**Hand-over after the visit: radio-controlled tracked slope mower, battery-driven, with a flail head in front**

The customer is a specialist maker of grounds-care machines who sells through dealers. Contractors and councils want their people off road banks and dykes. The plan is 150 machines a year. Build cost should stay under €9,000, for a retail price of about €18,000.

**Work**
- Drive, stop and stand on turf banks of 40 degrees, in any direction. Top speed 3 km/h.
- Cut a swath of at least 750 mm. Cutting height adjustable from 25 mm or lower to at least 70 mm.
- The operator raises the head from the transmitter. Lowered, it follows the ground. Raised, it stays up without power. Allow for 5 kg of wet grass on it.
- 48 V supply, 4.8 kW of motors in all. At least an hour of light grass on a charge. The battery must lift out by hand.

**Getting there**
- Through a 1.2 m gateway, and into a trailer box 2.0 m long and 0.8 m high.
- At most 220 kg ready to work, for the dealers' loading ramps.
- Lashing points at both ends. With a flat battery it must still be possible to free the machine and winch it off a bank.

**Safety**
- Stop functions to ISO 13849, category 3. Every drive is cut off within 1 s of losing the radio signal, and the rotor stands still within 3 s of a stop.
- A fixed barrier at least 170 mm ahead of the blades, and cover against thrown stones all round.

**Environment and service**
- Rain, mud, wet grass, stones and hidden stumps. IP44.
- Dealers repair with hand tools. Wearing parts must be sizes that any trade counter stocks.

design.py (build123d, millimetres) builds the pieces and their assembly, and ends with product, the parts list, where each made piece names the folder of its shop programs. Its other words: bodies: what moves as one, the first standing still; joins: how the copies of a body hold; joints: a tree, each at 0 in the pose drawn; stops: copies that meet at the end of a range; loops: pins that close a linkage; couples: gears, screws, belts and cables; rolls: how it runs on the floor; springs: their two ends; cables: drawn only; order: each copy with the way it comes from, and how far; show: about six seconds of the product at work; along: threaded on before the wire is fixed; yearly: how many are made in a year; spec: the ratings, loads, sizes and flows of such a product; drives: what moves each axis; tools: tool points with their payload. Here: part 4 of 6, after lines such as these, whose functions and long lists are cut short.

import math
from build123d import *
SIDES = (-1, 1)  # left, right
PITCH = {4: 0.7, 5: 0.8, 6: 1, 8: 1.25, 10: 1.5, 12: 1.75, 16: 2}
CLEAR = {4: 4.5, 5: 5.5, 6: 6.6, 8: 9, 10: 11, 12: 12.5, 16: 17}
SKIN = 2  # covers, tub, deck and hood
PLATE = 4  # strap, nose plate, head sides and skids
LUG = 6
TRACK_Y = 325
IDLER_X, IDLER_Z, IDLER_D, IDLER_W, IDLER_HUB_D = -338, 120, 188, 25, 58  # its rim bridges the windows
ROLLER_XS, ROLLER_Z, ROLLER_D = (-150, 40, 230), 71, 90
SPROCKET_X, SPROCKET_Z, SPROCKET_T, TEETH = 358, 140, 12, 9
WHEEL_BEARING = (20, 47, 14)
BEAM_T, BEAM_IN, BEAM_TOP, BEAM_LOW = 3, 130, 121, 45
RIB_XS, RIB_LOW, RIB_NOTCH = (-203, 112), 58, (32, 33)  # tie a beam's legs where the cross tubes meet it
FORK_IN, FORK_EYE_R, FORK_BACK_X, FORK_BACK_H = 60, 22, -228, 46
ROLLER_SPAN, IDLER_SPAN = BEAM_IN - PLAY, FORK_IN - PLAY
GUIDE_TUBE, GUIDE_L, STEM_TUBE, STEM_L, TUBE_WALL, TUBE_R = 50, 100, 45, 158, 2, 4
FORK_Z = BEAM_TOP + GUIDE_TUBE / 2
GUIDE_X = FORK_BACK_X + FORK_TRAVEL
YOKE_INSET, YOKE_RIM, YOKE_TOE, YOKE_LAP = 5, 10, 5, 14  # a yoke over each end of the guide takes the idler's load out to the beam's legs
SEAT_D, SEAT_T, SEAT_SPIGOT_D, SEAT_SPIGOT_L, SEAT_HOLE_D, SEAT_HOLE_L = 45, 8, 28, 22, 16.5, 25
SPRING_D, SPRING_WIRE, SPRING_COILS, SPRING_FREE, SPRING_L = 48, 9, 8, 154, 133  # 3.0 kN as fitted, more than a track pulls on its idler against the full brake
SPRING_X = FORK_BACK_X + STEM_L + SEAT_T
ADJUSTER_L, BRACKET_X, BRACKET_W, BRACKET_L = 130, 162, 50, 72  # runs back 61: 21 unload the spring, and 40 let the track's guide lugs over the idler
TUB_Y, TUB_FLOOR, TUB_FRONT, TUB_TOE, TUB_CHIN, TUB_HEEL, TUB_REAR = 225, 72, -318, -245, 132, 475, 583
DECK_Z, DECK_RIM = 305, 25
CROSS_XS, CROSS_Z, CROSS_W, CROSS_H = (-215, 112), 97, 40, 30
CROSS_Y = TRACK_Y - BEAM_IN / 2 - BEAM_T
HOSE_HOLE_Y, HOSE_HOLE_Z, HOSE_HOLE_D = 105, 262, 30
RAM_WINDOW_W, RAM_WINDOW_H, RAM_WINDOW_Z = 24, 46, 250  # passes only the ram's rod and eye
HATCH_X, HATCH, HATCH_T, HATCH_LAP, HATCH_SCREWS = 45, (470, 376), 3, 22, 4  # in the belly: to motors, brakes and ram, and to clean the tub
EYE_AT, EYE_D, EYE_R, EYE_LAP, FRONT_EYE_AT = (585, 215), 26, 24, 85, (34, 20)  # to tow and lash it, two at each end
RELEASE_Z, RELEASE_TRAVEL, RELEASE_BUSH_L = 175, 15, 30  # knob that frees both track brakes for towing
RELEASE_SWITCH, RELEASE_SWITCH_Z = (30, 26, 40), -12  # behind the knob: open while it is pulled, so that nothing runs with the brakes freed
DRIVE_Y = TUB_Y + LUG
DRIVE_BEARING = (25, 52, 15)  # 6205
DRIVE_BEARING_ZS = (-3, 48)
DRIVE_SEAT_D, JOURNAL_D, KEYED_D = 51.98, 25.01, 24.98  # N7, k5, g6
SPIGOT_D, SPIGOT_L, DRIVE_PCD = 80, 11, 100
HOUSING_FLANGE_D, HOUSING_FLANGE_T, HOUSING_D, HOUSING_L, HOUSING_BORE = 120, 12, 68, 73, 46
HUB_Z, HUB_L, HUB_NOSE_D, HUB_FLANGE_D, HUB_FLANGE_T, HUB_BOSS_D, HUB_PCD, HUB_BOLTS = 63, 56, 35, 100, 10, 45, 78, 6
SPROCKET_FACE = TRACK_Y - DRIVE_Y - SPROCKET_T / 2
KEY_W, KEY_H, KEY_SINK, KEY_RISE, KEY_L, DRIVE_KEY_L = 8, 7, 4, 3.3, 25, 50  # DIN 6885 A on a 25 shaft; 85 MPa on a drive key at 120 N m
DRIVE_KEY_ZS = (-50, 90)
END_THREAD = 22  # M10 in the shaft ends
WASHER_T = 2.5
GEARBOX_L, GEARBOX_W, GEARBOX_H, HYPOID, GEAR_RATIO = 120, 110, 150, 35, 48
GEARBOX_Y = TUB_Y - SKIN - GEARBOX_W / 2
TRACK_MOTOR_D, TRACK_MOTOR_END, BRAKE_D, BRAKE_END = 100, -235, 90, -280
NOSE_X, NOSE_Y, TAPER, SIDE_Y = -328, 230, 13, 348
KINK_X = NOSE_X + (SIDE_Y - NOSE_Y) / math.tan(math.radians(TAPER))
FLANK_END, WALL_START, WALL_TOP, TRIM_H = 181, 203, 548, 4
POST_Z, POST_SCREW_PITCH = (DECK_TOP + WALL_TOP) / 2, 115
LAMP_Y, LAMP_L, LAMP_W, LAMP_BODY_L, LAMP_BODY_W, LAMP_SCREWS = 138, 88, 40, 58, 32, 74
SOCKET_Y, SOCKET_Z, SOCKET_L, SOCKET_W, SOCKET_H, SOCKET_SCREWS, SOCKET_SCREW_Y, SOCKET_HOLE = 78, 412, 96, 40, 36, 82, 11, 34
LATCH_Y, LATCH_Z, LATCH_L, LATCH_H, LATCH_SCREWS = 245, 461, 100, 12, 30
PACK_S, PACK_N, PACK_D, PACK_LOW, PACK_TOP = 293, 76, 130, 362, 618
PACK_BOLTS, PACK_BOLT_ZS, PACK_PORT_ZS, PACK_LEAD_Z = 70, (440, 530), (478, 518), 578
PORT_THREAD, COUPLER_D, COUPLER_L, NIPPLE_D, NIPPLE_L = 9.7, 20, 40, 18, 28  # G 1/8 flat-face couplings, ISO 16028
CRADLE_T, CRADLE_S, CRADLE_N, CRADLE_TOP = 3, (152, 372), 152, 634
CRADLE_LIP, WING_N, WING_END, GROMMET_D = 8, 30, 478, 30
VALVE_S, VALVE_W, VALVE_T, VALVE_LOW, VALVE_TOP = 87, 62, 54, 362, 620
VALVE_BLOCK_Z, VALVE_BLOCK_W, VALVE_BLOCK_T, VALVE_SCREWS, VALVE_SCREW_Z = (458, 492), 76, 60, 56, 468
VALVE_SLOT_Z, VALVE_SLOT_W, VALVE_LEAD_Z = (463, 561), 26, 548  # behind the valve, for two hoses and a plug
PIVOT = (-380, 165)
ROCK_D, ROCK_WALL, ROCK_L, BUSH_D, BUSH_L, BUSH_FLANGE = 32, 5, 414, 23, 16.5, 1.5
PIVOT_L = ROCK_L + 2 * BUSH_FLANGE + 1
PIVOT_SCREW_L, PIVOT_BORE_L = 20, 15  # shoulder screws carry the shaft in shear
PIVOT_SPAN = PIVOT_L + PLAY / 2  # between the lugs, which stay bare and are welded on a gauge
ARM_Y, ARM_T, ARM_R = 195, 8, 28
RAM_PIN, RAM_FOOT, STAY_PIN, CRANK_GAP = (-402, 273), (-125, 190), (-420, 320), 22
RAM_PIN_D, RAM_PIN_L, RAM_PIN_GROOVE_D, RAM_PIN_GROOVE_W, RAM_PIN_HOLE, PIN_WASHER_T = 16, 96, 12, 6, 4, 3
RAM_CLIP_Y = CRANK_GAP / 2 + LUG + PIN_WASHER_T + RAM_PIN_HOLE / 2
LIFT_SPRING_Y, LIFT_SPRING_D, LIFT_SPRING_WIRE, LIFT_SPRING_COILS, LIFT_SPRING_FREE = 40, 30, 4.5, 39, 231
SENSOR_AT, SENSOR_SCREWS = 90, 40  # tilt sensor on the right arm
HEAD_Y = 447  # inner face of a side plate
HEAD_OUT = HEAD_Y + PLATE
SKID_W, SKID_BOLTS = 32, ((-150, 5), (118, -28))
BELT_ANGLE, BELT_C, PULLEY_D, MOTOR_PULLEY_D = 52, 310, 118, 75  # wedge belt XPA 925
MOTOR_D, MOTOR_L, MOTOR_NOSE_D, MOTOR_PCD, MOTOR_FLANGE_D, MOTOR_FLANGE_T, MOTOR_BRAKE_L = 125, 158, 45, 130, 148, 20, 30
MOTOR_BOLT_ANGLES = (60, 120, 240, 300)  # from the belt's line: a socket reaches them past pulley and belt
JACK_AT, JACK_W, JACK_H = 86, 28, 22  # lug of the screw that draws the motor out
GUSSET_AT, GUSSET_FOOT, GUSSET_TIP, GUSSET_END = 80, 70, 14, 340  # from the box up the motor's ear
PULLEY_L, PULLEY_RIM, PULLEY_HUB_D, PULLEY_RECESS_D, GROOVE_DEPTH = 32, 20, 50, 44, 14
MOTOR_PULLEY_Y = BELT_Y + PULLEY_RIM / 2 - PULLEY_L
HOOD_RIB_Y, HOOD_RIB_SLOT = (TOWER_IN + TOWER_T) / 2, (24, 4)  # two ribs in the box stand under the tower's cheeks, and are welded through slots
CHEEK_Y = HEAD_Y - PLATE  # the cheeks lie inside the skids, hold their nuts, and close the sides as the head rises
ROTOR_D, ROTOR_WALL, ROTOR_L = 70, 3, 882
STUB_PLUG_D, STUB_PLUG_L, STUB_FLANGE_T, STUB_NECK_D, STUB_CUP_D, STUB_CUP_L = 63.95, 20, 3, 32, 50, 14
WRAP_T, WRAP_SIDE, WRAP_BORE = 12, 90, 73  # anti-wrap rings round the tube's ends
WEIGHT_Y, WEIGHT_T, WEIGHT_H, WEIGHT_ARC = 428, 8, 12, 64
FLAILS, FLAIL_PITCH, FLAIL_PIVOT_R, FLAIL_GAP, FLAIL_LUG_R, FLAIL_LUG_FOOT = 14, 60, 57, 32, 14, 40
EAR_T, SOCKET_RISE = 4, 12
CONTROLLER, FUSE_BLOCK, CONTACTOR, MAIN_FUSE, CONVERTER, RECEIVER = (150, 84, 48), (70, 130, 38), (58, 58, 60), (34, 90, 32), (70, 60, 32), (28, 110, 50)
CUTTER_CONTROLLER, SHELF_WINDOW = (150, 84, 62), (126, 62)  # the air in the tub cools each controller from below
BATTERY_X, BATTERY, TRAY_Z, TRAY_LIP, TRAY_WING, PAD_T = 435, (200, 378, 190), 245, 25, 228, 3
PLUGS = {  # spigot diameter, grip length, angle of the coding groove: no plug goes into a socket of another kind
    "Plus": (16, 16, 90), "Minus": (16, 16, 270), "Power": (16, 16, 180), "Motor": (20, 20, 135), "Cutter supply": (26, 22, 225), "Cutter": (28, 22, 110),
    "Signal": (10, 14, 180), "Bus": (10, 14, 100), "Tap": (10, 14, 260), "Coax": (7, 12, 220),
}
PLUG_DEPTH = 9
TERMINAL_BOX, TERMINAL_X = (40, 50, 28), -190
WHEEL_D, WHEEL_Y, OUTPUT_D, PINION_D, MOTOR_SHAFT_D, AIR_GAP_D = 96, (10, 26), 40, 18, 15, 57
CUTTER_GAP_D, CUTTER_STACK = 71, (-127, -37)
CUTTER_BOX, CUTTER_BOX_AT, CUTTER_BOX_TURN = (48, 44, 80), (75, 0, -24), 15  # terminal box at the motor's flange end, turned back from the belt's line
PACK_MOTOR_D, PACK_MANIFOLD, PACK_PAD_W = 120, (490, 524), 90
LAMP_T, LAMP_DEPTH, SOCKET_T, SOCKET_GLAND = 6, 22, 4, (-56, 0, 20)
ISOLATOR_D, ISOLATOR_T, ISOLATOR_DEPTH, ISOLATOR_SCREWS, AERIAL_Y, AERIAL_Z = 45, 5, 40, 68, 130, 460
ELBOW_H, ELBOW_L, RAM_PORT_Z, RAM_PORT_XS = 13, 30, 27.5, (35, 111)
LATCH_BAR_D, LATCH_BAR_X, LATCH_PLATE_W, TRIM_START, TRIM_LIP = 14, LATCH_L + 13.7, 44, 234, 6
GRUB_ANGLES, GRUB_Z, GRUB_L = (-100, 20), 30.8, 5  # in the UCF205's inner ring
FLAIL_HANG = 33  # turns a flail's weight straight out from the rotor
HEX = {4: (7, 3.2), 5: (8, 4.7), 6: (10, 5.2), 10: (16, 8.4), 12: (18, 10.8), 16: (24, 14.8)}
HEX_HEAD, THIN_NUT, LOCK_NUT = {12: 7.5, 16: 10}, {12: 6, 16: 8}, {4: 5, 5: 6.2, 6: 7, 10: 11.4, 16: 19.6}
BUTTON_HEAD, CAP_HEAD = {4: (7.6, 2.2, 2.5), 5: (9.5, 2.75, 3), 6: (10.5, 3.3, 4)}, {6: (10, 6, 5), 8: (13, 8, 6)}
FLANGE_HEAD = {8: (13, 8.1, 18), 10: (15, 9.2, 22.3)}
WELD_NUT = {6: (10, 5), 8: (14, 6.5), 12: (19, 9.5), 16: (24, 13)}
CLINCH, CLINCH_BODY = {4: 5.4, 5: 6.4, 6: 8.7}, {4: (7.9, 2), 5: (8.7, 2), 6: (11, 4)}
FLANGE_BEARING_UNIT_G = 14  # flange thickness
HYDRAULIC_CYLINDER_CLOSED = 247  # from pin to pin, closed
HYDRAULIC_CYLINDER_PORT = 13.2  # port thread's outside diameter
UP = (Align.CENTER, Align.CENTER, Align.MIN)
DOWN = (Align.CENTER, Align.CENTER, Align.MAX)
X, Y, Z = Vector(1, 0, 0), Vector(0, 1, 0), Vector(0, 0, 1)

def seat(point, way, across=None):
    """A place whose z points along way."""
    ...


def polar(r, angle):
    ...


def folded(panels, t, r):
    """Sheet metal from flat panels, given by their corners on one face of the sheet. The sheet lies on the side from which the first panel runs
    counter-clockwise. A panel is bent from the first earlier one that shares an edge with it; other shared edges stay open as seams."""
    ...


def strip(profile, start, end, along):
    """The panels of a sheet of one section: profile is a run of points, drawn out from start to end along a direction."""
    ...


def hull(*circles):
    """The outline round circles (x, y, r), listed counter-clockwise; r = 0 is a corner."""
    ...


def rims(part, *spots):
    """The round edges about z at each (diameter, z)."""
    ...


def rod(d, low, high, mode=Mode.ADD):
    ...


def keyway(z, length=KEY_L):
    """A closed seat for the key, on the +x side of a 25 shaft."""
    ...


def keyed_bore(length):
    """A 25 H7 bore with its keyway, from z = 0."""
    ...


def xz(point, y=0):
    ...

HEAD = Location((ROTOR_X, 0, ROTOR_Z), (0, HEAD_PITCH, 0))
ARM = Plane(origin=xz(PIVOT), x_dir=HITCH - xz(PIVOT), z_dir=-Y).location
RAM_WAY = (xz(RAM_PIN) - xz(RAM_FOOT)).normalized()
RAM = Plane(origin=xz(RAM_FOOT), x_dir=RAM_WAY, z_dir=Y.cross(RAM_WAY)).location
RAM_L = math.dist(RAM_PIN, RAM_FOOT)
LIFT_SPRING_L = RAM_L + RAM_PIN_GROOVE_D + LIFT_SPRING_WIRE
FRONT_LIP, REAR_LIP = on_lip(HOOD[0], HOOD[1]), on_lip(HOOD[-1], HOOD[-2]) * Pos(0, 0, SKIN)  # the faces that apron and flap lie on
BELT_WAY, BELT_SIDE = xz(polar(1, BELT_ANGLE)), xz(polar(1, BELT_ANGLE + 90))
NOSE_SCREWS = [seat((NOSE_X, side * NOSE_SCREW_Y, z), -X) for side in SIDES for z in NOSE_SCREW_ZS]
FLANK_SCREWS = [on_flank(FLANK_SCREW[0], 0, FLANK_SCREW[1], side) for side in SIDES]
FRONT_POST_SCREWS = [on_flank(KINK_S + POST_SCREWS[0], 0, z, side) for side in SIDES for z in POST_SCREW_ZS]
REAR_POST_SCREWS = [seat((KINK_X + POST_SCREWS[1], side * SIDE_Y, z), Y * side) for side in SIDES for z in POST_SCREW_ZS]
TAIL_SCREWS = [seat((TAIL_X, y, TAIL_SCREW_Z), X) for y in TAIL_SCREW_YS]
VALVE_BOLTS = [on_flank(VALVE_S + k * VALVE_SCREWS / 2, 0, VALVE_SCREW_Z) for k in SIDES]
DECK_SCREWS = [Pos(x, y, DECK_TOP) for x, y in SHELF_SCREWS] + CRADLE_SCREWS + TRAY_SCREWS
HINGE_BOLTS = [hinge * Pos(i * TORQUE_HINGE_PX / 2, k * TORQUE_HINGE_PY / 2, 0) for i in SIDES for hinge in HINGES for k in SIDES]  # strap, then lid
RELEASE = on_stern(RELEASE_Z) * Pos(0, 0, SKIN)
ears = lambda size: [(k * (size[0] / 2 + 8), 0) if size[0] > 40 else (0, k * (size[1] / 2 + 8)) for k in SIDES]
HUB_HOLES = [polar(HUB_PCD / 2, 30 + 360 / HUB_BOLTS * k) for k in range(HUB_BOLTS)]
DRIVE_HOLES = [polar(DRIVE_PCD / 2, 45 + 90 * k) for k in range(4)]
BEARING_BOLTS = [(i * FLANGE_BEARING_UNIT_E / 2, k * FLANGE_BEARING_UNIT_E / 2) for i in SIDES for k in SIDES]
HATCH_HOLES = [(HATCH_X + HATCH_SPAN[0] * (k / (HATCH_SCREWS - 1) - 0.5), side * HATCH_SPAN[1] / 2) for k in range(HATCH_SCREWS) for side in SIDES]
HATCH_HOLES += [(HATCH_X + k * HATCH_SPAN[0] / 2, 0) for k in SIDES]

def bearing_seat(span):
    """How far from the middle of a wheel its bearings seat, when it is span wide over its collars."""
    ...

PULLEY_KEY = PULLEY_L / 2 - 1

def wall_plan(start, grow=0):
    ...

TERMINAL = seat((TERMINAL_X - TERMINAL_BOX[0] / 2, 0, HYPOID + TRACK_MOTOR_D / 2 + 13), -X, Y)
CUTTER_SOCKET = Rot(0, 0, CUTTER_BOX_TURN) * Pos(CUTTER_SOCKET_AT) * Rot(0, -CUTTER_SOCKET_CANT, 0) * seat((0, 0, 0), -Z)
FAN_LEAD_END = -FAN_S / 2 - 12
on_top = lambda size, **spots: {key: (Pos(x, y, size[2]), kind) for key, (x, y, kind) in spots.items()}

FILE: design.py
SOCKETS = {
    "Track motor housing": {"motor": (TERMINAL * Pos(-11, 0, 0), "Motor"), "brake": (TERMINAL * Pos(13, 0, 0), "Signal")},
    "Cutter motor housing": {"motor": (CUTTER_SOCKET, "Cutter")},
    "Nose socket": {"motor": (seat((0, 0, 0), -Z), "Cutter")},
    "Power pack": {"motor": (seat((0, PACK_MOTOR_D / 2, PACK_LEAD_Z), Y), "Power")},
    "Valve head": {"coils": (seat((0, VALVE_LEAD_Z, 0), -Z), "Signal")},
    "Battery": on_top(BATTERY, plus=(-50, -140, "Plus"), minus=(-50, -100, "Minus"), bus=(-50, 110, "Bus")),
    "Motor controller": on_top(CONTROLLER, motor=(-5, 0, "Motor"), supply=(50, 0, "Power"), bus=(-55, -9, "Bus"), out=(-55, 9, "Bus")),
    "Cutter controller": on_top(CUTTER_CONTROLLER, motor=(10, 0, "Cutter"), supply=(52, 0, "Cutter supply"), bus=(-55, -9, "Bus"), out=(-55, 9, "Bus"), brake=(-30, 9, "Signal")),
    "Fuse block": {
        **on_top(FUSE_BLOCK, pump=(-17, -48, "Power"), left=(-17, -16, "Power"), right=(-17, 16, "Power"), cutter=(-17, 48, "Cutter supply")),
        **on_top(FUSE_BLOCK, plus=(17, -48, "Plus"), minus=(17, -16, "Minus"), tap=(17, 16, "Tap"), relay=(17, 48, "Signal")),
    },
    "Contactor": on_top(CONTACTOR, feed=(14, -13, "Plus"), out=(-14, -13, "Plus"), coil=(-14, 16, "Signal"), tap=(14, 16, "Tap")),
    "Second contactor": on_top(CONTACTOR, feed=(-14, -13, "Plus"), out=(14, -13, "Plus"), coil=(14, 16, "Signal")),
    "Converter": on_top(CONVERTER, plus=(22, 15, "Tap"), minus=(-22, -15, "Tap"), out=(-22, 15, "Signal")),
    "Main fuse": on_top(MAIN_FUSE, feed=(0, 25, "Plus"), out=(0, -25, "Plus")),
    "Receiver": on_top(RECEIVER, bus=(0, 36, "Bus"), stop=(0, 0, "Signal"), aerial=(0, -36, "Coax")),
    "Release switch": {"stop": (seat((-RELEASE_SWITCH[0] / 2, 0, RELEASE_SWITCH_Z - RELEASE_SWITCH[2] / 2), -X), "Signal")},
    "Isolator body": {"feed": (seat((0, -11.5, -ISOLATOR_DEPTH), -Z), "Plus"), "out": (seat((0, 11.5, -ISOLATOR_DEPTH), -Z), "Plus")},
    "Lamp housing": {"lamp": (seat((0, 0, -LAMP_DEPTH), -Z), "Signal")},
    "Fan leads": {"fan": (seat((0, FAN_LEAD_END, 7), -Y), "Signal")},
    "Tilt sensor": {"signal": (Pos(0, 0, 18), "Signal")},
}


def keyed_spigot(d, code):
    """The D-shaped nose of a plug with its coding groove, from z = 0 down."""
    with BuildPart() as spigot:
        Cylinder(d / 2, PLUG_DEPTH, align=DOWN)
        split(bisect_by=Plane.YZ.offset(d / 2 - 1.5), keep=Keep.BOTTOM)
        with PolarLocations(d / 2, 1, code):
            Box(0.3 * d, 0.2 * d, PLUG_DEPTH, align=DOWN, mode=Mode.SUBTRACT)
    return spigot.part


def sockets(unit):
    for place, kind in SOCKETS[unit].values():
        with Locations(place):
            rod(PLUGS[kind][0] + 5, -3, SOCKET_RISE)
        add(place * Pos(0, 0, SOCKET_RISE) * KEYED[kind], mode=Mode.SUBTRACT)


KEYED = {kind: keyed_spigot(d, code) for kind, (d, _, code) in PLUGS.items()}


def plug(kind):
    d, grip, _ = PLUGS[kind]
    with BuildPart() as body:
        rod(d + 3, 0, grip)
        chamfer(rims(body, (d + 3, grip)), 2)
        add(KEYED[kind])
    return body.part


# Track gearmotor: the output runs along y, the motor points to -x
MOTOR_AXIS = seat((0, 0, HYPOID), X, Y)
STACK = (TRACK_MOTOR_END + 40, -GEARBOX_L / 2 - 40)


def make_gearbox_case():
    with BuildPart() as case:
        with BuildSketch(Plane.XZ):
            with Locations((0, (GEARBOX_H - GEARBOX_L) / 2)):
                RectangleRounded(GEARBOX_L, GEARBOX_H, 6)
        extrude(amount=GEARBOX_W / 2, both=True)
        with Locations(seat((0, 0, 0), Y)):
            rod(WHEEL_D + 8, -30, 30, Mode.SUBTRACT)
            rod(OUTPUT_D + 0.1, -GEARBOX_W, GEARBOX_W, Mode.SUBTRACT)
        with Locations(MOTOR_AXIS):
            rod(PINION_D + 12, -GEARBOX_L, 0, Mode.SUBTRACT)
        with Locations(*[seat((0, side * GEARBOX_W / 2, 0), Y * side) for side in SIDES]):
            rod(SPIGOT_D, -4, 0, Mode.SUBTRACT)
            with Locations(*DRIVE_HOLES):
                rod(8, -20, 0, Mode.SUBTRACT)  # M8
    return case.part


def make_gearbox_output():
    end = GEARBOX_W / 2 - 5
    with BuildPart() as output:
        with Locations(seat((0, 0, 0), Y)):
            rod(OUTPUT_D, -end, end)
            rod(OUTPUT_D + 6, -29.9, 29.9)
            rod(WHEEL_D, *WHEEL_Y)  # the crown wheel
        with Locations(seat((0, -end, 0), Y)):
            add(keyed_bore(2 * end), mode=Mode.SUBTRACT)
    return output.part


def make_track_motor_housing():
    face = -GEARBOX_L / 2
    with BuildPart() as housing:
        with BuildSketch(Plane(MOTOR_AXIS).offset(face)):
            RectangleRounded(TRACK_MOTOR_D + 4, TRACK_MOTOR_D + 4, 10)
        extrude(amount=-12)
        with Locations(MOTOR_AXIS):
            rod(TRACK_MOTOR_D, TRACK_MOTOR_END, face)
        with Locations((TERMINAL_X, 0, HYPOID + TRACK_MOTOR_D / 2 + 10)):
            Box(*TERMINAL_BOX)
        with Locations(MOTOR_AXIS):
            rod(TRACK_MOTOR_D - 10, TRACK_MOTOR_END + 12, face - 12, Mode.SUBTRACT)
            rod(MOTOR_SHAFT_D + 0.1, TRACK_MOTOR_END, face, Mode.SUBTRACT)
        sockets("Track motor housing")
    return housing.part


def stator(d, bore, low, high):
    """A pack of laminations with its winding heads."""
    rod(d, low, high)
    rod(d - 8, low - 16, high + 16)
    rod(bore, low - 16, high + 16, Mode.SUBTRACT)


def make_track_motor_stator():
    with BuildPart() as pack:
        with Locations(MOTOR_AXIS):
            stator(TRACK_MOTOR_D - 10, AIR_GAP_D + 0.5, *STACK)
    return pack.part


def make_track_motor_rotor():
    with BuildPart() as rotor:
        with Locations(MOTOR_AXIS):
            rod(MOTOR_SHAFT_D, TRACK_MOTOR_END - 16, -GEARBOX_L / 2 + 0.1)
            rod(PINION_D, -GEARBOX_L / 2 + 0.1, -20)
            rod(MOTOR_SHAFT_D + 5, TRACK_MOTOR_END + 12.1, -GEARBOX_L / 2 - 12.1)
            rod(AIR_GAP_D - 0.5, *STACK)
            rod(BRAKE_D - 20, TRACK_MOTOR_END - 12, TRACK_MOTOR_END - 6)  # the brake's disc
    return rotor.part


def make_track_brake():
    with BuildPart() as brake:
        with Locations(MOTOR_AXIS):
            rod(BRAKE_D, BRAKE_END, TRACK_MOTOR_END)
        chamfer(brake.edges().group_by(Axis.X)[0], 4)
        with Locations(MOTOR_AXIS):
            rod(BRAKE_D - 18, TRACK_MOTOR_END - 12.2, TRACK_MOTOR_END - 5.8, Mode.SUBTRACT)
            rod(MOTOR_SHAFT_D + 10, TRACK_MOTOR_END - 20, TRACK_MOTOR_END, Mode.SUBTRACT)
        with BuildSketch(Plane.YZ.offset(BRAKE_END)):  # the hand release, which a Bowden cable turns; its lever is drawn fixed
            add(hull((0, HYPOID, 12), (0, HYPOID - BRAKE_D / 2, 6)))
        extrude(amount=-6)
    return brake.part


def make_release_body():
    with BuildPart() as body:
        rod(24, 0, 8)
        chamfer(rims(body, (24, 8)), 2)
        rod(12, -RELEASE_BUSH_L, 0)  # M12
        rod(6.1, 0, 8, Mode.SUBTRACT)
        rod(8.1, -RELEASE_TRAVEL - 5, 0, Mode.SUBTRACT)
    return body.part


def make_release_switch():
    with BuildPart() as switch:
        with Locations((0, 0, RELEASE_SWITCH_Z)):
            Box(*RELEASE_SWITCH, align=DOWN)
        fillet(switch.edges().filter_by(Axis.Z), 3)
        rod(12, -RELEASE_BUSH_L, RELEASE_SWITCH_Z, Mode.SUBTRACT)  # it clips on the bush
        sockets("Release switch")
    return switch.part


def make_release_knob():
    with BuildPart() as knob:
        rod(8, -RELEASE_TRAVEL - 5, -RELEASE_TRAVEL)
        rod(6, -RELEASE_TRAVEL, 18)
        rod(36, 18, 30)
        fillet(rims(knob, (36, 18), (36, 30)), 4)
    return knob.part


# Cutter motor: its face lies on z = 0
MOTOR_SHOULDER = MOTOR_PULLEY_Y - HEAD_Y
MOTOR_THREADS = [seat((*polar(MOTOR_PCD / 2, angle), 0), Z) for angle in MOTOR_BOLT_ANGLES] + [seat((MOTOR_FLANGE_D / 2, 0, -MOTOR_FLANGE_T / 2), X)]


def make_cutter_motor_housing():
    with BuildPart() as terminal_box:
        with Locations(Rot(0, 0, CUTTER_BOX_TURN) * Pos(CUTTER_BOX_AT)):
            Box(*CUTTER_BOX, align=DOWN)
        split(bisect_by=Plane(CUTTER_SOCKET), keep=Keep.BOTTOM)
    with BuildPart() as housing:
        rod(MOTOR_D, -MOTOR_L, 0)
        chamfer(rims(housing, (MOTOR_D, -MOTOR_L)), 6)
        for z in range(-MOTOR_L + 30, -20, 12):  # cooling grooves
            with BuildSketch(Plane.XY.offset(z)):
                Circle(MOTOR_D / 2)
                Circle(MOTOR_D / 2 - 4, mode=Mode.SUBTRACT)
            extrude(amount=6, mode=Mode.SUBTRACT)
        rod(MOTOR_FLANGE_D, -MOTOR_FLANGE_T, 0)
        rod(MOTOR_NOSE_D, 0, MOTOR_SHOULDER - 4)
        add(terminal_box.part)
        rod(MOTOR_D - 15, 14 - MOTOR_L, -20, Mode.SUBTRACT)
        rod(STUB_NECK_D + 0.1, -MOTOR_L, MOTOR_SHOULDER, Mode.SUBTRACT)
        with Locations(*MOTOR_THREADS):
            rod(8, -MOTOR_FLANGE_T, 0, Mode.SUBTRACT)  # M8
        sockets("Cutter motor housing")
    return housing.part


def make_cutter_motor_stator():
    with BuildPart() as pack:
        stator(MOTOR_D - 15, CUTTER_GAP_D + 0.5, *CUTTER_STACK)
    return pack.part


def make_cutter_motor_rotor():
    end = MOTOR_SHOULDER + PULLEY_L - 1
    with BuildPart() as rotor:
        rod(STUB_NECK_D, -MOTOR_L - 10, MOTOR_SHOULDER)
        rod(BRAKE_D - 20, -MOTOR_L - 10, -MOTOR_L - 6)  # the brake's disc
        rod(STUB_NECK_D + 6, 14.1 - MOTOR_L, -20.1)
        rod(CUTTER_GAP_D - 0.5, *CUTTER_STACK)
        rod(KEYED_D, MOTOR_SHOULDER, end)
        chamfer(rims(rotor, (KEYED_D, end)), 1)
        add(keyway(MOTOR_SHOULDER + PULLEY_KEY), mode=Mode.SUBTRACT)
        rod(10, end - END_THREAD, end, Mode.SUBTRACT)  # M10
    return rotor.part


def make_cutter_brake():
    with BuildPart() as brake:
        rod(BRAKE_D, -MOTOR_L - MOTOR_BRAKE_L, -MOTOR_L)
        chamfer(rims(brake, (BRAKE_D, -MOTOR_L - MOTOR_BRAKE_L)), 4)
        rod(BRAKE_D - 18, -MOTOR_L - 10.2, -MOTOR_L - 5.8, Mode.SUBTRACT)
        rod(STUB_NECK_D + 4, -MOTOR_L - 12, -MOTOR_L, Mode.SUBTRACT)
    return brake.part


# Hydraulics
PACK_PORTS = [seat((-PACK_D / 2 - 4, 0, z), -X) for z in PACK_PORT_ZS]
VALVE_PORTS = [seat((10, VALVE_TOP + 12, VALVE_T / 2), Y), seat((-VALVE_W / 2 - 6, VALVE_TOP - 14, VALVE_T / 2), Y - X)]


def make_power_pack():
    with BuildPart() as pack:
        rod(PACK_D, PACK_LOW, PACK_MANIFOLD[0])  # the oil tank: full and sealed; a bladder in it takes up the rod's 12 ml and the oil's swelling
        fillet(rims(pack, (PACK_D, PACK_LOW)), 16)
        rod(PACK_D + 6, PACK_MANIFOLD[0] - 8, PACK_MANIFOLD[0])
        rod(PACK_D, *PACK_MANIFOLD)  # pump and manifold
        rod(PACK_MOTOR_D, PACK_MANIFOLD[1], PACK_TOP - 24)
        rod(PACK_MOTOR_D + 4, PACK_TOP - 24, PACK_TOP)  # the motor's cap
        fillet(rims(pack, (PACK_MOTOR_D + 4, PACK_TOP)), 14)
        with Locations((0, 0, sum(PACK_BOLT_ZS) / 2)):
            Box(PACK_PAD_W, CRADLE_N - PACK_N, PACK_BOLT_ZS[1] - PACK_BOLT_ZS[0] + 20, align=(Align.CENTER, Align.MIN, Align.CENTER))
        with Locations(*[seat((k * PACK_BOLTS / 2, CRADLE_N - PACK_N, z), Y) for z in PACK_BOLT_ZS for k in SIDES]):
            rod(8, -18, 0, Mode.SUBTRACT)  # M8
        with Locations((PACK_PORTS[0].position + PACK_PORTS[1].position) / 2):
            Box(20, 28, PACK_PORT_ZS[1] - PACK_PORT_ZS[0] + 28, align=(Align.MIN, Align.CENTER, Align.CENTER))
        with Locations(*PACK_PORTS):
            rod(PORT_THREAD, -10, 0, Mode.SUBTRACT)  # G 1/8
        with BuildSketch(Plane.XY.offset(PACK_TOP)):  # the nuts of the motor's tie rods
            with PolarLocations(PACK_MOTOR_D / 2 - 22, 4, 45):
                RegularPolygon(6.5, 6, major_radius=False)
        extrude(amount=12)
        with Locations(seat((0, -PACK_D / 2, sum(PACK_MANIFOLD) / 2), -Y)):  # it is filled and bled at a sealed plug G 1/4 in the manifold
            rod(19, -4, 3)
            hexagon(6, -2, 3, Mode.SUBTRACT)
        sockets("Power pack")
    return pack.part


def make_oil_coupler():
    with BuildPart() as coupler:
        rod(PORT_THREAD, -8, 0)  # G 1/8
        hexagon(17, 0, 10)
        rod(COUPLER_D, 10, COUPLER_L)  # the sleeve that frees the nipple
        chamfer(rims(coupler, (COUPLER_D, COUPLER_L)), 1)
        rod(12, COUPLER_L - 10, COUPLER_L, Mode.SUBTRACT)
    return coupler.part


def make_oil_nipple():
    with BuildPart() as nipple:
        rod(12, -10, 0)
        rod(NIPPLE_D, 0, NIPPLE_L / 2)
        rod(13, NIPPLE_L / 2, NIPPLE_L)  # the hose's ferrule
    return nipple.part


def hose_tail(z):
    """A G 1/8 fitting with its ferrule, on the valve's back."""
    with BuildPart() as tail:
        hexagon(14, -7, 0)
        rod(13, -24, -7)
    return tail.part.moved(Pos(0, z, 0))


def make_valve_block():
    with BuildPart() as block:
        with BuildSketch():
            with Locations((0, sum(VALVE_BLOCK_Z) / 2)):
                Rectangle(VALVE_BLOCK_W, VALVE_BLOCK_Z[1] - VALVE_BLOCK_Z[0])
            with Locations(*[(k * VALVE_SCREWS / 2, VALVE_SCREW_Z) for k in SIDES]):
                Circle(CLEAR[6] / 2, mode=Mode.SUBTRACT)
        extrude(amount=VALVE_BLOCK_T)
        chamfer(block.edges().filter_by(Axis.Y).group_by(Axis.Z)[-1], 2)
        with Locations(seat((-VALVE_BLOCK_W / 2, PACK_PORT_ZS[0], VALVE_BLOCK_T / 2), -X)):  # the float valve
            rod(18, 0, 32)
            rod(28, 5, 27)
        add(hose_tail(PACK_PORT_ZS[0]))
    return block.part


def valve_body(low, high, ports):
    with BuildPart() as body:
        with Locations((0, (low + high) / 2, 0)):
            Box(VALVE_W, high - low, VALVE_T, align=UP)
        fillet(body.edges().filter_by(Axis.Y).group_by(Axis.Z)[-1], 12)
        for port in ports:
            with BuildSketch(Plane(port)):
                RegularPolygon(8.5, 6, major_radius=False)
            extrude(amount=-20)
    return body.part


def make_valve_head():
    with BuildPart() as head:
        add(valve_body(VALVE_BLOCK_Z[1], VALVE_TOP, VALVE_PORTS))
        add(hose_tail(PACK_PORT_ZS[1]))
        sockets("Valve head")
    return head.part


def make_valve_coil():
    return valve_body(VALVE_LOW, VALVE_BLOCK_Z[0], [])


def make_hose_elbow():
    with BuildPart() as elbow:
        rod(HYDRAULIC_CYLINDER_PORT, -10, 0)  # G 1/4
        with BuildSketch():
            RegularPolygon(9.5, 6, major_radius=False)
        extrude(amount=5)
        rod(15, 5, ELBOW_H + 7)
        with Locations(seat((0, 0, ELBOW_H), X)):
            rod(13, 0, ELBOW_L)
    return elbow.part


# Electric units
def make_battery():
    with BuildPart() as battery:
        Box(*BATTERY, align=UP)
        fillet(battery.edges().filter_by(Axis.Z), 10)
        chamfer(battery.edges().group_by(Axis.Z)[-1], 4)
        with BuildSketch(*[Plane.YZ.offset(k * 70 - 9) for k in SIDES]):  # two handles, one each side of its middle
            with Locations((0, BATTERY[2])):
                RectangleRounded(130, 76, 12)
                RectangleRounded(110, 58, 6, mode=Mode.SUBTRACT)
        extrude(amount=18)
        with Locations((60, 120, BATTERY[2])):  # the charging socket under its cap, reached through the lid
            rod(32, 0, 5)
            rod(26, 5, 16)
        sockets("Battery")
    return battery.part


def electric_unit(name, size, fins=()):
    with BuildPart() as unit:
        Box(*size, align=UP)
        fillet(unit.edges().filter_by(Axis.Z), 4)
        with BuildSketch():
            for x, y in ears(size):
                add(hull((0, 0, 9), (x, y, 7)))
            with Locations(*ears(size)):
                Circle(CLEAR[5] / 2, mode=Mode.SUBTRACT)
        extrude(amount=EAR_T)
        for y in fins:
            with Locations((0, y, size[2])):
                Box(size[0], 3.5, 36, mode=Mode.SUBTRACT)
        sockets(name)
    return unit.part


FINS = [side * y for side in SIDES for y in (22, 28, 34)]


def make_motor_controller():
    return electric_unit("Motor controller", CONTROLLER, FINS)


def make_cutter_controller():
    return electric_unit("Cutter controller", CUTTER_CONTROLLER, FINS)


def make_fuse_block():
    return electric_unit("Fuse block", FUSE_BLOCK)


def make_contactor():
    return electric_unit("Contactor", CONTACTOR)


def make_second_contactor():
    return electric_unit("Second contactor", CONTACTOR)


def make_converter():
    return electric_unit("Converter", CONVERTER, (-5, 5))


def make_main_fuse():
    return electric_unit("Main fuse", MAIN_FUSE)


def make_receiver():
    return electric_unit("Receiver", RECEIVER)


def make_aerial():
    with BuildPart() as aerial:
        rod(46, 0, 15)
        fillet(rims(aerial, (46, 15)), 7)
        rod(12, -14, 0)  # M12
    return aerial.part


def make_isolator_body():
    with BuildPart() as body:
        with BuildSketch():
            add(hull((0, -ISOLATOR_SCREWS / 2, 9), (0, 0, ISOLATOR_D / 2 + 4)))
            add(hull((0, ISOLATOR_SCREWS / 2, 9), (0, 0, ISOLATOR_D / 2 + 4)))
            with GridLocations(0, ISOLATOR_SCREWS, 1, 2):
                Circle(CLEAR[5] / 2, mode=Mode.SUBTRACT)
        extrude(amount=ISOLATOR_T)
        rod(ISOLATOR_D, -ISOLATOR_DEPTH, 0)
        rod(12.1, -10, ISOLATOR_T, Mode.SUBTRACT)
        rod(20.1, -10, -5, Mode.SUBTRACT)
        sockets("Isolator body")
    return body.part


def make_isolator_knob():
    with BuildPart() as knob:
        rod(12, -9.9, ISOLATOR_T + 1)
        rod(20, -9.9, -5.1)  # the cam that works the contacts
        rod(ISOLATOR_D, ISOLATOR_T + 0.1, ISOLATOR_T + 6)
        with BuildSketch(Plane.XY.offset(ISOLATOR_T + 6)):
            SlotOverall(ISOLATOR_D - 2, 9)
        extrude(amount=14)
    return knob.part


def make_lamp_housing():
    with BuildPart() as lamp:
        with BuildSketch():
            RectangleRounded(LAMP_L, LAMP_W, 12)
            with GridLocations(LAMP_SCREWS, 0, 2, 1):
                Circle(CLEAR[4] / 2, mode=Mode.SUBTRACT)
        extrude(amount=LAMP_T)
        chamfer(lamp.faces().sort_by(Axis.Z)[-1].outer_wire().edges(), 1.5)
        with BuildSketch():
            RectangleRounded(LAMP_BODY_L, LAMP_BODY_W, 6)
        extrude(amount=-LAMP_DEPTH)
        add(make_lamp_lens(), mode=Mode.SUBTRACT)
        sockets("Lamp housing")
    return lamp.part


def make_lamp_lens():
    with BuildPart() as lens:
        with BuildSketch(Plane.XY.offset(LAMP_T - 3)):
            RectangleRounded(LAMP_BODY_L - 2, LAMP_BODY_W - 4, 6)
        extrude(amount=3.5)
    return lens.part


def make_nose_socket():
    with BuildPart() as socket:
        with BuildSketch():
            RectangleRounded(SOCKET_L, SOCKET_W, 5)
            with Locations(*[(SOCKET_SCREWS / 2, k * SOCKET_SCREW_Y) for k in SIDES]):
                Circle(CLEAR[5] / 2, mode=Mode.SUBTRACT)
        extrude(amount=SOCKET_T)
        with BuildSketch(Plane.XZ):
            Polygon((2 - SOCKET_L / 2, 0), (32, 0), (32, 16), (8, SOCKET_H), (2 - SOCKET_L / 2, SOCKET_H), align=None)
        extrude(amount=SOCKET_W / 2 - 2, both=True)
        with Locations(seat(SOCKET_GLAND, -X)):
            rod(30, -12, 0)
        sockets("Nose socket")
    return socket.part


def make_tilt_sensor():
    with BuildPart() as sensor:
        with BuildSketch():
            RectangleRounded(SENSOR_SCREWS + 14, 26, 5)
            with GridLocations(SENSOR_SCREWS, 0, 2, 1):
                Circle(CLEAR[5] / 2, mode=Mode.SUBTRACT)
        extrude(amount=ARM_T)
        Box(26, 26, 18, align=UP)
        sockets("Tilt sensor")
    return sensor.part


# Fittings of the covers
def make_edge_trim():
    with BuildPart() as trim:
        with BuildSketch(Plane.XY.offset(WALL_TOP - TRIM_LIP)):
            Polygon(*wall_plan(TRIM_START, SKIN + 1.5), *wall_plan(TRIM_START, -1.5)[::-1], align=None)
        extrude(amount=TRIM_LIP + TRIM_H)
        add(folded(strip(wall_plan(WALL_START), DECK_Z, WALL_TOP, Z), SKIN, SKIN), mode=Mode.SUBTRACT)
    return trim.part


def latch_plate(length):
    with BuildSketch() as plate:
        RectangleRounded(length, LATCH_PLATE_W, 4)
        with GridLocations(0, LATCH_SCREWS, 1, 2):
            Circle(CLEAR[5] / 2, mode=Mode.SUBTRACT)
    return plate.sketch


def make_latch_anchor():
    with BuildPart() as anchor:
        extrude(latch_plate(20), SKIN)
        with BuildSketch(Plane.XZ.offset(8), Plane.XZ.offset(-10)):
            add(hull((-8, 0, 0), (8, 0, 0), (0, LATCH_H, 6)))
        extrude(amount=2)
        with Locations(seat((0, 0, LATCH_H), Y)):
            rod(5, -10, 10)
    return anchor.part


def make_latch_strap():
    with BuildPart() as strap:
        with Locations((LATCH_BAR_X / 2, 0, LATCH_H)):
            Box(LATCH_BAR_X, 12, 10)
        with Locations(seat((0, 0, LATCH_H), Y)):
            rod(LATCH_BAR_D, -7.9, 7.9)
            rod(5.1, -8, 8, Mode.SUBTRACT)
        with Locations(seat((LATCH_BAR_X, 0, LATCH_H), Y)):
            rod(LATCH_BAR_D, -LATCH_PLATE_W / 2, LATCH_PLATE_W / 2)
    return strap.part


def make_latch_keeper():
    with BuildPart() as keeper:
        extrude(latch_plate(LATCH_BAR_D), SKIN)
        Box(18, 20, LATCH_H - LATCH_BAR_D / 2, align=(Align.MIN, Align.CENTER, Align.MIN))
        with BuildSketch(Plane.XZ.offset(6.5), Plane.XZ.offset(-10)):  # two prongs, whose lips keep the stretched strap
            Polygon((-6, 0), (7, 0), (7, LATCH_H + 1), (8.5, LATCH_H + 5), (5, LATCH_H + 8), (1, LATCH_H + 8), align=None)
        extrude(amount=3.5)
    return keeper.part


def grommet(t):
    with BuildPart() as ring:
        rod(GROMMET_D + 7, 0, 2.2)
        fillet(ring.edges().filter_by(GeomType.CIRCLE), 0.8)
        rod(GROMMET_D, -t, 0)
        with Locations((0, 0, -t)):
            Cone(GROMMET_D / 2 - 1.5, GROMMET_D / 2 + 1, 4, align=DOWN)  # the lip that is pushed through
        rod(GROMMET_D - 6, -t - 4, 3, Mode.SUBTRACT)
    return ring.part


# Standard parts
def hexagon(flats, low, high, mode=Mode.ADD):
    add(Solid.extrude(Face(Wire.make_polygon([(*polar(flats / math.sqrt(3), 60 * k), low) for k in range(6)])), Z * (high - low)), mode=mode)


def shank(d, length):
    rod(d, PITCH[d] / 2 - length, 0)
    with Locations((0, 0, -length)):
        Cone(d / 2 - PITCH[d] / 2, d / 2, PITCH[d] / 2, align=UP)


def hex_bolt(d, length):
    with BuildPart() as bolt:
        hexagon(HEX[d][0], 0, HEX_HEAD[d])
        shank(d, length)
    return bolt.part


def flange_bolt(d, length):
    flats, high, flange = FLANGE_HEAD[d]
    with BuildPart() as bolt:
        hexagon(flats, 0, high)
        rod(flange, 0, 1.5)
        with Locations((0, 0, 1.5)):
            Cone(flange / 2, flats / 2 - 0.2, 0.22 * (flange - flats), align=UP)
        shank(d, length)
    return bolt.part


def cap_screw(d, length):
    head, high, key = CAP_HEAD[d]
    with BuildPart() as screw:
        rod(head, 0, high)
        chamfer(rims(screw, (head, high)), 0.1 * d)
        hexagon(key, 0.45 * high, high, Mode.SUBTRACT)
        shank(d, length)
    return screw.part


def button_screw(d, length):
    head, high, key = BUTTON_HEAD[d]
    with BuildPart() as screw:
        with BuildSketch(Plane.XZ):
            with BuildLine():
                Polyline((0.65 * key, high), (0, high), (0, 0), (head / 2, 0), (head / 2, 0.15 * high))
                RadiusArc((head / 2, 0.15 * high), (0.65 * key, high), -0.55 * head)
            make_face()
        revolve(axis=Axis.Z)
        hexagon(key, 0.4 * high, high, Mode.SUBTRACT)
        shank(d, length)
    return screw.part


def countersunk_screw(d, length):
    with BuildPart() as screw:
        Cone(d / 2, 1.12 * d, 0.62 * d, align=DOWN)
        shank(d, length)
        hexagon(0.6 * d, -0.44 * d, 0, Mode.SUBTRACT)
    return screw.part


def set_screw(d, length):
    with BuildPart() as screw:
        shank(d, length)
        hexagon(d / 2, -0.4 * length, 0, Mode.SUBTRACT)
    return screw.part


def thin_nut(d):
    with BuildPart() as nut:
        hexagon(HEX[d][0], 0, THIN_NUT[d])
        rod(d, 0, THIN_NUT[d], Mode.SUBTRACT)
    return nut.part


def lock_nut(d):
    flats, high = HEX[d]
    with BuildPart() as nut:
        hexagon(flats, 0, high)
        rod(0.94 * flats, high, LOCK_NUT[d])
        rod(d, 0, LOCK_NUT[d], Mode.SUBTRACT)
    return nut.part


def weld_nut(d):
    side, high = WELD_NUT[d]
    with BuildPart() as nut:
        Box(side, side, high, align=UP)
        rod(d, 0, high, Mode.SUBTRACT)
    return nut.part


def clinch_nut(d):
    body, high = CLINCH_BODY[d]
    with BuildPart() as nut:
        rod(CLINCH[d], -0.9, 0)
        rod(body, 0, high)
        rod(d, -0.9, high, Mode.SUBTRACT)
    return nut.part


def ring(bore, d, width):
    with BuildPart() as washer:
        rod(d, 0, width)
        rod(bore, 0, width, Mode.SUBTRACT)
    return washer.part


# How it goes together: the place and body of each copy, its joins, and the order of assembly
PLACES, AT, BODIES, JOINS, ORDER, LEADS = {}, {}, {"frame": []}, [], [], {}
FLIP, ORIGIN = Rot(180, 0, 0), Location()
HANDS = {-1: "left", 1: "right"}
listed = lambda vector: [round(v, 3) for v in vector]
own = lambda place, way: (place * Pos(way)).position - place.position
level = lambda point, z: Vector(point.X, point.Y, z)
lifted = lambda places, z: [place * Pos(0, 0, z) for place in places]
behind = lambda places, t: [place * Pos(0, 0, -t) * FLIP for place in places]


def put(piece, *places, body="frame"):
    """Adds copies of a piece, and gives their names."""
    known = PLACES.setdefault(piece, [])
    names = [f"{piece}-{len(known) + k + 1}" for k in range(len(places))]
    known += places
    AT.update(zip(names, places))
    BODIES.setdefault(body, []).extend(names)
    return names


def join(kind, copies, *bases):
    JOINS.extend([copy, base[0], kind] for copy in copies for base in bases)
    return copies


def step(copies, way=None, travel=30):
    return [{"put": copies, "from": listed(Vector(way).normalized()), "travel": travel} if way else {"put": copies}]


def along(copies, *moves):
    return [{"put": copies, "path": [listed(move) for move in moves]}]


def axial(copies, travel, way=Z):
    """Steps for copies that each come along an axis of their own."""
    ways = {}
    for copy in copies:
        ways.setdefault(tuple(v + 0 for v in listed(own(AT[copy], way))), []).append(copy)
    return [{"put": names, "from": list(direction), "travel": travel} for direction, names in ways.items()]


def group(name, *steps):
    ORDER.append({"group": name, "steps": sum(steps, [])})
    return ["@" + name]


def then(*steps):
    ORDER.extend(sum(steps, []))


def screws(kind, d, length, places, body="frame"):
    return axial(put(f"{kind} M{d}x{length}", *places, body=body), length + 2)


def weld_nuts(base, d, places, body="frame"):
    """Projection-welded before the piece is built in."""
    return step(base) + axial(join("weld", put(f"Weld nut M{d}", *places, body=body), base), 10)


def clinch_nuts(base, d, places, body="frame"):
    return axial(join("press", put(f"Clinch nut M{d}", *places, body=body), base), 5)  # the sheet flows into the nut's undercut


def plugs(unit, *way_out, body="frame"):
    """Steps that plug a unit in. LEADS keeps where each lead leaves its plug."""
    steps = []
    for key, (socket, kind) in SOCKETS[unit[0].rpartition("-")[0]].items():
        place = AT[unit[0]] * socket * Pos(0, 0, SOCKET_RISE)
        LEADS[unit[0], key] = place * Pos(0, 0, PLUGS[kind][1])
        steps += join("press", put(f"{kind} plug", place, body=body), unit)  # a latch holds each plug
    return along(steps, own(place, Z * (PLUG_DEPTH + 2)), *way_out) if way_out else axial(steps, PLUG_DEPTH + 2)


def end_bolt(place, body):
    """A large washer and an M10 bolt on a shaft's end."""
    return axial(put("Large washer", place, body=body), 10) + screws("Flange bolt", 10, 20, lifted([place], WASHER_T), body)


def key_in(piece, place, z, body):
    return axial(put(piece, place * seat((12.5 - KEY_SINK, 0, z), X, Z), body=body), 10)


def wheel(piece, place, span, body, carrier):
    """A roller or idler with its axle, bearings and collars."""
    rim, axle = put(piece, place, body=body), put(f"{piece} axle", place, body=carrier)
    hub, steps = rim, step(rim)
    if piece == "Idler":
        hub = put("Idler hub", place, body=body)
        steps += axial(join("weld", put("Idler web", place, body=body), rim, hub), IDLER_W) + axial(hub, span)
    steps += axial(axle, span)
    for end in (place * Pos(0, 0, bearing_seat(span)), place * FLIP * Pos(0, 0, bearing_seat(span))):
        rings = join("press", put("Wheel bearing outer ring", end, body=body), hub) + put("Wheel bearing inner ring", end, body=carrier)
        steps += axial(rings, 25) + axial(join("press", put("Axle collar", end * Pos(0, 0, WHEEL_BEARING[2]), body=carrier), axle), 10)
    return group(f"{body} set", steps)


# Chassis, MIG welded
# Screws and bolts that have no lock nut go in with medium thread locker.
DRIVES = {side: seat((SPROCKET_X, side * DRIVE_Y, SPROCKET_Z), Y * side) for side in SIDES}
on_fork = lambda x, side, way=X: seat((x, side * TRACK_Y, FORK_Z), way, Y)
tub, deck, nose_frame = put("Tub", ORIGIN), put("Deck", ORIGIN), put("Nose frame", ORIGIN)
nose_plate = join("weld", put("Nose plate", Pos(TUB_FRONT, 0, 0)), tub, deck)
cross_tubes = join("weld", put("Cross tube", *[seat((x, -CROSS_Y, CROSS_Z), Y) for x in CROSS_XS]), tub)
posts = join("weld", put("Post", Pos(KINK_X, -SIDE_Y, POST_Z), Pos(KINK_X, SIDE_Y, POST_Z) * FLIP), deck)
join("weld", tub + nose_frame, deck)
beams = []
for side in SIDES:
    beam = join("weld", put("Track beam", Pos(0, side * TRACK_Y, 0)), cross_tubes[:1], cross_tubes[1:])
    bracket = join("weld", put("Adjuster bracket", Pos(BRACKET_X, side * TRACK_Y, FORK_Z)), beam)
    bracket = group(f"{HANDS[side]} bracket", weld_nuts(bracket, 16, [on_fork(BRACKET_X, side, -X)]))
    nuts = weld_nuts(beam, 12, [seat((x, side * CROSS_Y, ROLLER_Z), Y * -side) for x in ROLLER_XS])
    guide = join("weld", put("Fork guide", on_fork(GUIDE_X, side)), beam)
    yokes = join("weld", put("Guide yoke", *[Pos(x, side * TRACK_Y, BEAM_TOP) for x in (GUIDE_X + YOKE_INSET, GUIDE_X + GUIDE_L - YOKE_INSET)]), guide, beam)
    ribs = join("weld", put("Beam rib", *[Pos(x, side * TRACK_Y, 0) for x in RIB_XS]), beam)
    beams += step(group(f"{HANDS[side]} beam", nuts, step(ribs, -Z, 80), step(guide, Z), step(yokes, Z, 60), step(bracket, Z)), Y * side)

then(
    weld_nuts(tub, 6, [Pos(*spot, TUB_FLOOR) for spot in HATCH_HOLES]),
    step(nose_plate, -X),
    *[step(join("weld", put("Tow eye", Pos(xz(EYE_AT, side * (TUB_Y + PLATE / 2)))), tub), Y * side) for side in SIDES],
    *[step(join("weld", put("Drive plate", Pos(SPROCKET_X, side * (TUB_Y + LUG / 2), SPROCKET_Z)), tub, deck), Y * side) for side in SIDES],
    step(cross_tubes, -Y, 2 * CROSS_Y),
    step(join("weld", put("Ram lug", *[Pos(xz(RAM_FOOT, side * (CRANK_GAP + LUG) / 2)) for side in SIDES]), cross_tubes), Z, 250),
    step(join("weld", put("Pivot lug", *[Pos(xz(PIVOT, side * (PIVOT_SPAN + LUG) / 2)) for side in SIDES]), nose_plate), -X),
    beams,
    step(group("deck", weld_nuts(deck, 6, behind(DECK_SCREWS + TAIL_SCREWS, SKIN))), Z),
    step(group("nose frame", weld_nuts(nose_frame, 6, behind(NOSE_SCREWS + FLANK_SCREWS + VALVE_BOLTS, SKIN))), Z),
)
for k, side in enumerate(SIDES):
    then(step(group(f"{HANDS[side]} post", weld_nuts([posts[k]], 6, behind(FRONT_POST_SCREWS[2 * k : 2 * k + 2] + REAR_POST_SCREWS[2 * k : 2 * k + 2], SKIN))), Z))
strap = join("weld", put("Strap", ORIGIN), posts[:1], posts[1:])
then(step(strap, Z), clinch_nuts(strap, 6, behind(HINGE_BOLTS[:4], PLATE)))
then(axial(join("snap", put("Nose grommet", *[seat((TUB_FRONT - PLATE, side * HOSE_HOLE_Y, HOSE_HOLE_Z), -X) for side in SIDES]), nose_plate), 12))


# Lift
def ram_pin(spot, toward, body):
    """With a washer each side, and an R-clip that is pushed toward the ram."""
    pin = put("Ram pin", seat(xz(spot), Y, toward), body=body)
    washers = put("Washer M16", *[seat(xz(spot, side * (CRANK_GAP / 2 + LUG)), Y * side) for side in SIDES], body=body)
    clips = put("R-clip", *[seat(xz(spot, side * RAM_CLIP_Y), Y, toward) for side in SIDES], body=body)
    return step(pin, -Y, RAM_PIN_L) + axial(washers, RAM_PIN_L / 2) + axial(clips, 40, -X)


RAM_ELBOWS = [RAM * Pos(x, 0, RAM_PORT_Z) * Rot(0, 0, 90 * side) for x, side in zip(RAM_PORT_XS, SIDES)]
ram = put("Ram barrel", RAM, body="ram") + put("Ram rod", RAM * Pos(RAM_L - HYDRAULIC_CYLINDER_CLOSED, 0, 0), body="ram rod")
ram_in = {**along(ram, -RAM_WAY.rotate(Axis.Y, -12) * 245, Z * 150)[0], "turn": {"at": [TUB_FRONT, 0, RAM_WINDOW_Z], "axis": [0, 1, 0], "angle": -12}}  # from inside, eye first
SPRING_FEET = [xz(RAM_FOOT, side * LIFT_SPRING_Y) - RAM_WAY * (LIFT_SPRING_L - RAM_L) / 2 for side in SIDES]
lift_springs = put("Lift spring", *[seat(foot, RAM_WAY, RAM_WAY.cross(Y)) for foot in SPRING_FEET])  # their front hooks go on last, with the lift raised: 210 N each
then([ram_in], step(lift_springs, RAM_WAY, LIFT_SPRING_L), ram_pin(RAM_FOOT, RAM_WAY, "frame"), *[along(put("Hose elbow", elbow, body="ram"), own(RAM, Z * 11), Y * 50, X * 130, Z * 120) for elbow in RAM_ELBOWS])
rock_tube = put("Rock tube", seat(xz(PIVOT), Y), body="lift")
cranks = join("weld", put("Crank", *[Pos(xz(PIVOT, side * (CRANK_GAP + LUG) / 2)) for side in SIDES], body="lift"), rock_tube)
arms = join("weld", put("Lift arm", *[Pos(Y * side * (ARM_Y + ARM_T / 2)) * ARM for side in SIDES], body="lift"), rock_tube)
bushes = join("press", put("Bush", *[seat(xz(PIVOT, side * ROCK_L / 2), Y * side) for side in SIDES], body="lift"), rock_tube)
SENSOR = Pos(Y * ARM_Y) * ARM * Pos(SENSOR_AT, 0, 0)
sensor = put("Tilt sensor", SENSOR, body="lift")
lift_frame = group(
    "lift frame",
    step(rock_tube),
    *[step([crank], Y * side, ROCK_L / 2) + step([arm], Y * side) for crank, arm, side in zip(cranks, arms, SIDES)],
    axial(bushes, 20),
    step(put("Pivot shaft", seat(xz(PIVOT), Y)), -Y, PIVOT_L),
    step(sensor, -Y),
    axial(put("Button screw M5x16", *[SENSOR * Pos(k * SENSOR_SCREWS / 2, 0, ARM_T) for k in SIDES], body="lift"), 60),
    plugs(sensor, body="lift"),
)
pivot_screws = put("Pivot screw", *[seat(xz(PIVOT, side * (PIVOT_SPAN / 2 + LUG - PIVOT_SCREW_L)), Y * side) for side in SIDES])
then(step(lift_frame, -X, 120), axial(pivot_screws, 38), ram_pin(RAM_PIN, -RAM_WAY, "lift"))

# Track units
for side, hand in HANDS.items():
    out, y, drive, fork, sprocket = Y * side, side * TRACK_Y, DRIVES[side], f"{hand} fork", f"{hand} sprocket"
    for k, x in enumerate(ROLLER_XS):
        place = seat((x, y, ROLLER_Z), out)
        then(step(wheel("Roller", place, ROLLER_SPAN, f"{hand} roller {k + 1}", "frame"), -Z, 90), screws("Bolt", 12, 150, lifted([place], BEAM_IN / 2 + BEAM_T)))

    adjuster = put(f"Bolt M16x{ADJUSTER_L}", on_fork(SPRING_X + SPRING_L + SEAT_T - SEAT_HOLE_L + ADJUSTER_L, side))
    then(step(adjuster, X, ADJUSTER_L), step(put("Thin nut M16", on_fork(BRACKET_X - WELD_NUT[16][1], side, -X)), -X, 85))
    spring = group(f"{hand} spring", step(put("Spring seat", on_fork(SPRING_X + SPRING_L, side, -X))), step(put("Track spring", on_fork(SPRING_X, side)), -X, 60))
    then(along(spring, X * -(SEAT_HOLE_L + 1), out * 100))
    place = seat((IDLER_X, y, IDLER_Z), out)
    back = put("Fork back", on_fork(FORK_BACK_X - LUG, side), body=fork)
    stem = join("weld", put("Fork stem", on_fork(FORK_BACK_X, side), body=fork), back)
    inner, outer = [join("weld", put("Fork cheek", Pos(IDLER_X, y + k * side * (FORK_IN + LUG) / 2, IDLER_Z), body=fork), back) for k in SIDES]
    inner = group(f"{hand} cheek", weld_nuts(inner, 12, behind([place], FORK_IN / 2 + LUG), fork))
    idler = wheel("Idler", place, IDLER_SPAN, f"{hand} idler", fork)
    steps = step(back) + step(stem, X) + step(join("weld", put("Spring seat", on_fork(SPRING_X, side), body=fork), stem), X) + step(inner, -out) + step(outer, out)
    then(step(group(f"{fork} set", steps, step(idler, -X, 130), screws("Bolt", 12, 80, lifted([place], FORK_IN / 2 + LUG), fork)), -X, 360))

    place = Pos(SPROCKET_X, side * GEARBOX_Y, SPROCKET_Z)
    motor = put("Track motor housing", place)
    gearmotor = motor + put("Gearbox case", place) + put("Track motor stator", place) + put("Track brake", place)
    gearmotor += put("Gearbox output", place, body=sprocket) + put("Track motor rotor", place, body=f"{hand} motor")
    housing, shaft = put("Drive housing", drive), put("Drive shaft", drive, body=sprocket)
    bearings = [join("press", put("Drive bearing outer ring", at), housing) + join("press", put("Drive bearing inner ring", at, body=sprocket), shaft) for at in [drive * Pos(0, 0, z) for z in DRIVE_BEARING_ZS]]
    spindle = group(
        f"{hand} spindle",
        step(housing),
        step(bearings[0], -out),
        step(put("Bearing spacer", drive * Pos(0, 0, DRIVE_BEARING_ZS[0] + DRIVE_BEARING[2]), body=sprocket), out, 70),
        step(bearings[1], out),
        step(shaft, -out, 125),
        step(join("press", put("Shaft seal", drive * Pos(0, 0, HOUSING_L) * FLIP), housing), out, 45),
        key_in("Drive key", drive, DRIVE_KEY_ZS[0], sprocket),
    )
    bolts = [drive * Pos(*spot, SPROCKET_FACE + SPROCKET_T) for spot in HUB_HOLES]
    hub = step(put("Sprocket hub", drive * Pos(0, 0, HUB_Z), body=sprocket)) + step(put("Sprocket", drive * Pos(0, 0, SPROCKET_FACE), body=sprocket), out)
    then(
        along(gearmotor, Y * (GEARBOX_W / 2 - side * GEARBOX_Y), Z * 260, X * 160),
        step(spindle, out, 90),
        screws("Cap screw", 8, 35, [drive * Pos(*spot, HOUSING_FLANGE_T) for spot in DRIVE_HOLES]),
        plugs(motor, Y * -side * GEARBOX_Y, Z * 150),
        key_in("Drive key", drive, DRIVE_KEY_ZS[1], sprocket),
        step(group(f"{hand} hub", hub, screws("Flange bolt", 8, 25, bolts, sprocket)), out, 50),
        end_bolt(drive * Pos(0, 0, HUB_Z + HUB_L), sprocket),
        [{"put": put("Track", Pos(0, y, 0)), "in_place": "wound"}],  # endless: levered on with the adjuster run back, then tensioned
    )
release_switch = put("Release switch", RELEASE)
then(
    axial(put("Release body", RELEASE) + put("Release knob", RELEASE, body="brake release"), 35),
    axial(put("Thin nut M12", *behind([RELEASE], SKIN)), 32),
    axial(release_switch, 25, -Z),
    plugs(release_switch),
    step(put("Hatch", Pos(0, 0, TUB_FLOOR - SKIN)), -Z),
    screws("Button screw", 6, 12, [Pos(*spot, TUB_FLOOR - SKIN - HATCH_T) * FLIP for spot in HATCH_HOLES]),
)

# Flail head
on_head = lambda point, y, way: HEAD * seat(xz(point, y), way)
HEAD_DOWN = own(HEAD, -Z)
on_belt = lambda along_belt, y, way=Y: HEAD * seat(BELT_WAY * along_belt + Y * y, way, BELT_WAY)

# The rotor is welded in a jig that sets each lug and straightened; then its journals are ground in line between centres. With its flails on, it is balanced in
# two planes to G 6.3, ISO 21940: at each end two weights are slid round the tube and welded. They are drawn opposite, where they cancel.
rotor_tube = put("Rotor tube", on_belt(0, 0), body="rotor")
stubs = join("weld", put("Idle stub", on_belt(0, -ROTOR_L / 2, -Y), body="rotor") + put("Drive stub", on_belt(0, ROTOR_L / 2), body="rotor"), rotor_tube)
welding, hanging, FLAIL_PIVOTS = [], [], []
for k in range(FLAILS):  # opposite pairs on a helix, so that they balance and strike in turn
    pivot = HEAD * Rot(0, 720 / FLAILS * (k // 2) + 180 * (k % 2), 0) * Pos(0, (k - (FLAILS - 1) / 2) * FLAIL_PITCH, -FLAIL_PIVOT_R)
    FLAIL_PIVOTS.append(pivot.position)
    lugs = put("Flail lug", *[pivot * seat(Y * side * (FLAIL_GAP + PLATE) / 2, Y, -Z) for side in SIDES], body="rotor")
    inboard = Y if k < FLAILS / 2 else -Y  # each screw is drawn out toward the middle
    shoulder = pivot * seat(inboard * -(FLAIL_GAP / 2 + PLATE), inboard)
    welding += axial(join("weld", lugs, rotor_tube), 20, X)
    hanging += step(put("Flail", pivot * Rot(0, 0, 180) * Rot(0, FLAIL_HANG, 0), body=f"flail {k + 1}"), own(pivot, -Z))
    hanging += axial(put("Shoulder screw", shoulder, body="rotor"), 58) + axial(put("Lock nut M10", shoulder * FLIP, body="rotor"), 18)
weights = join("weld", put("Balance weight", *[on_belt(0, side * WEIGHT_Y, Y * side) * Rot(0, 0, angle) for side in SIDES for angle in (90, 270)], body="rotor"), rotor_tube)
wrap_rings = put("Wrap ring", *[HEAD * seat(Y * side * (HEAD_Y - WRAP_T), Y * side) for side in SIDES], body="lift")
rotor = group("rotor set", step(rotor_tube), axial(stubs, 20), welding, hanging, axial(weights, 25), axial(wrap_rings, 90))

hood = put("Hood", HEAD, body="lift")
plates, fittings = [], []
for side, hand in HANDS.items():
    out = Y * side
    plates += join("weld", put(f"{hand.title()} side plate", HEAD * Pos(out * (HEAD_Y + PLATE / 2)), body="lift"), hood)
    place = HEAD * seat(out * HEAD_OUT, out, -X)
    unit = put("Rotor bearing housing", place, body="lift") + put("Rotor bearing outer ring", place, body="lift")
    unit += put("Rotor bearing inner ring", place, body="rotor")
    fittings += step(unit, out, 75) + screws("Flange bolt", 10, 30, [place * Pos(*spot, FLANGE_BEARING_UNIT_G) for spot in BEARING_BOLTS], "lift")
    fittings += screws("Set screw", 6, GRUB_L, [place * Rot(0, 0, angle) * seat((KEYED_D / 2 + GRUB_L, 0, GRUB_Z), X) for angle in GRUB_ANGLES], "rotor")
    fittings += step(put(f"{hand.title()} skid", HEAD * Pos(out * HEAD_Y), body="lift"), HEAD_DOWN, 170)
    cheek = put("Guard cheek", HEAD * Pos(out * (CHEEK_Y - SKIN / 2)), body="lift")
    fittings += step(group(f"{hand} guard cheek", weld_nuts(cheek, 8, [on_head(spot, side * (CHEEK_Y - SKIN), -out) for spot in SKID_BOLTS], "lift")), HEAD_DOWN, 170)
    fittings += screws("Flange bolt", 8, 20, [on_head(spot, side * HEAD_OUT, out) for spot in SKID_BOLTS], "lift")
hood_beam = join("weld", put("Hood beam", HEAD, body="lift"), hood, plates[:1], plates[1:])
hood_ribs = join("weld", put("Hood rib", *[HEAD * Pos(Y * side * HOOD_RIB_Y) for side in SIDES], body="lift"), hood, hood_beam)
tower = join("weld", put("Tower", HEAD, body="lift"), hood)
gusset = join("weld", put("Motor gusset", HEAD * seat(BELT_SIDE * -GUSSET_AT + Y * HEAD_Y, -BELT_SIDE, BELT_WAY), body="lift"), plates[1:], hood)
jack_lug = join("weld", put("Jack lug", HEAD * seat(BELT_WAY * (BELT_C + JACK_AT) + Y * HEAD_Y, BELT_WAY, -Y), body="lift"), plates[1:])

FRONT, REAR = HEAD * FRONT_LIP, HEAD * REAR_LIP
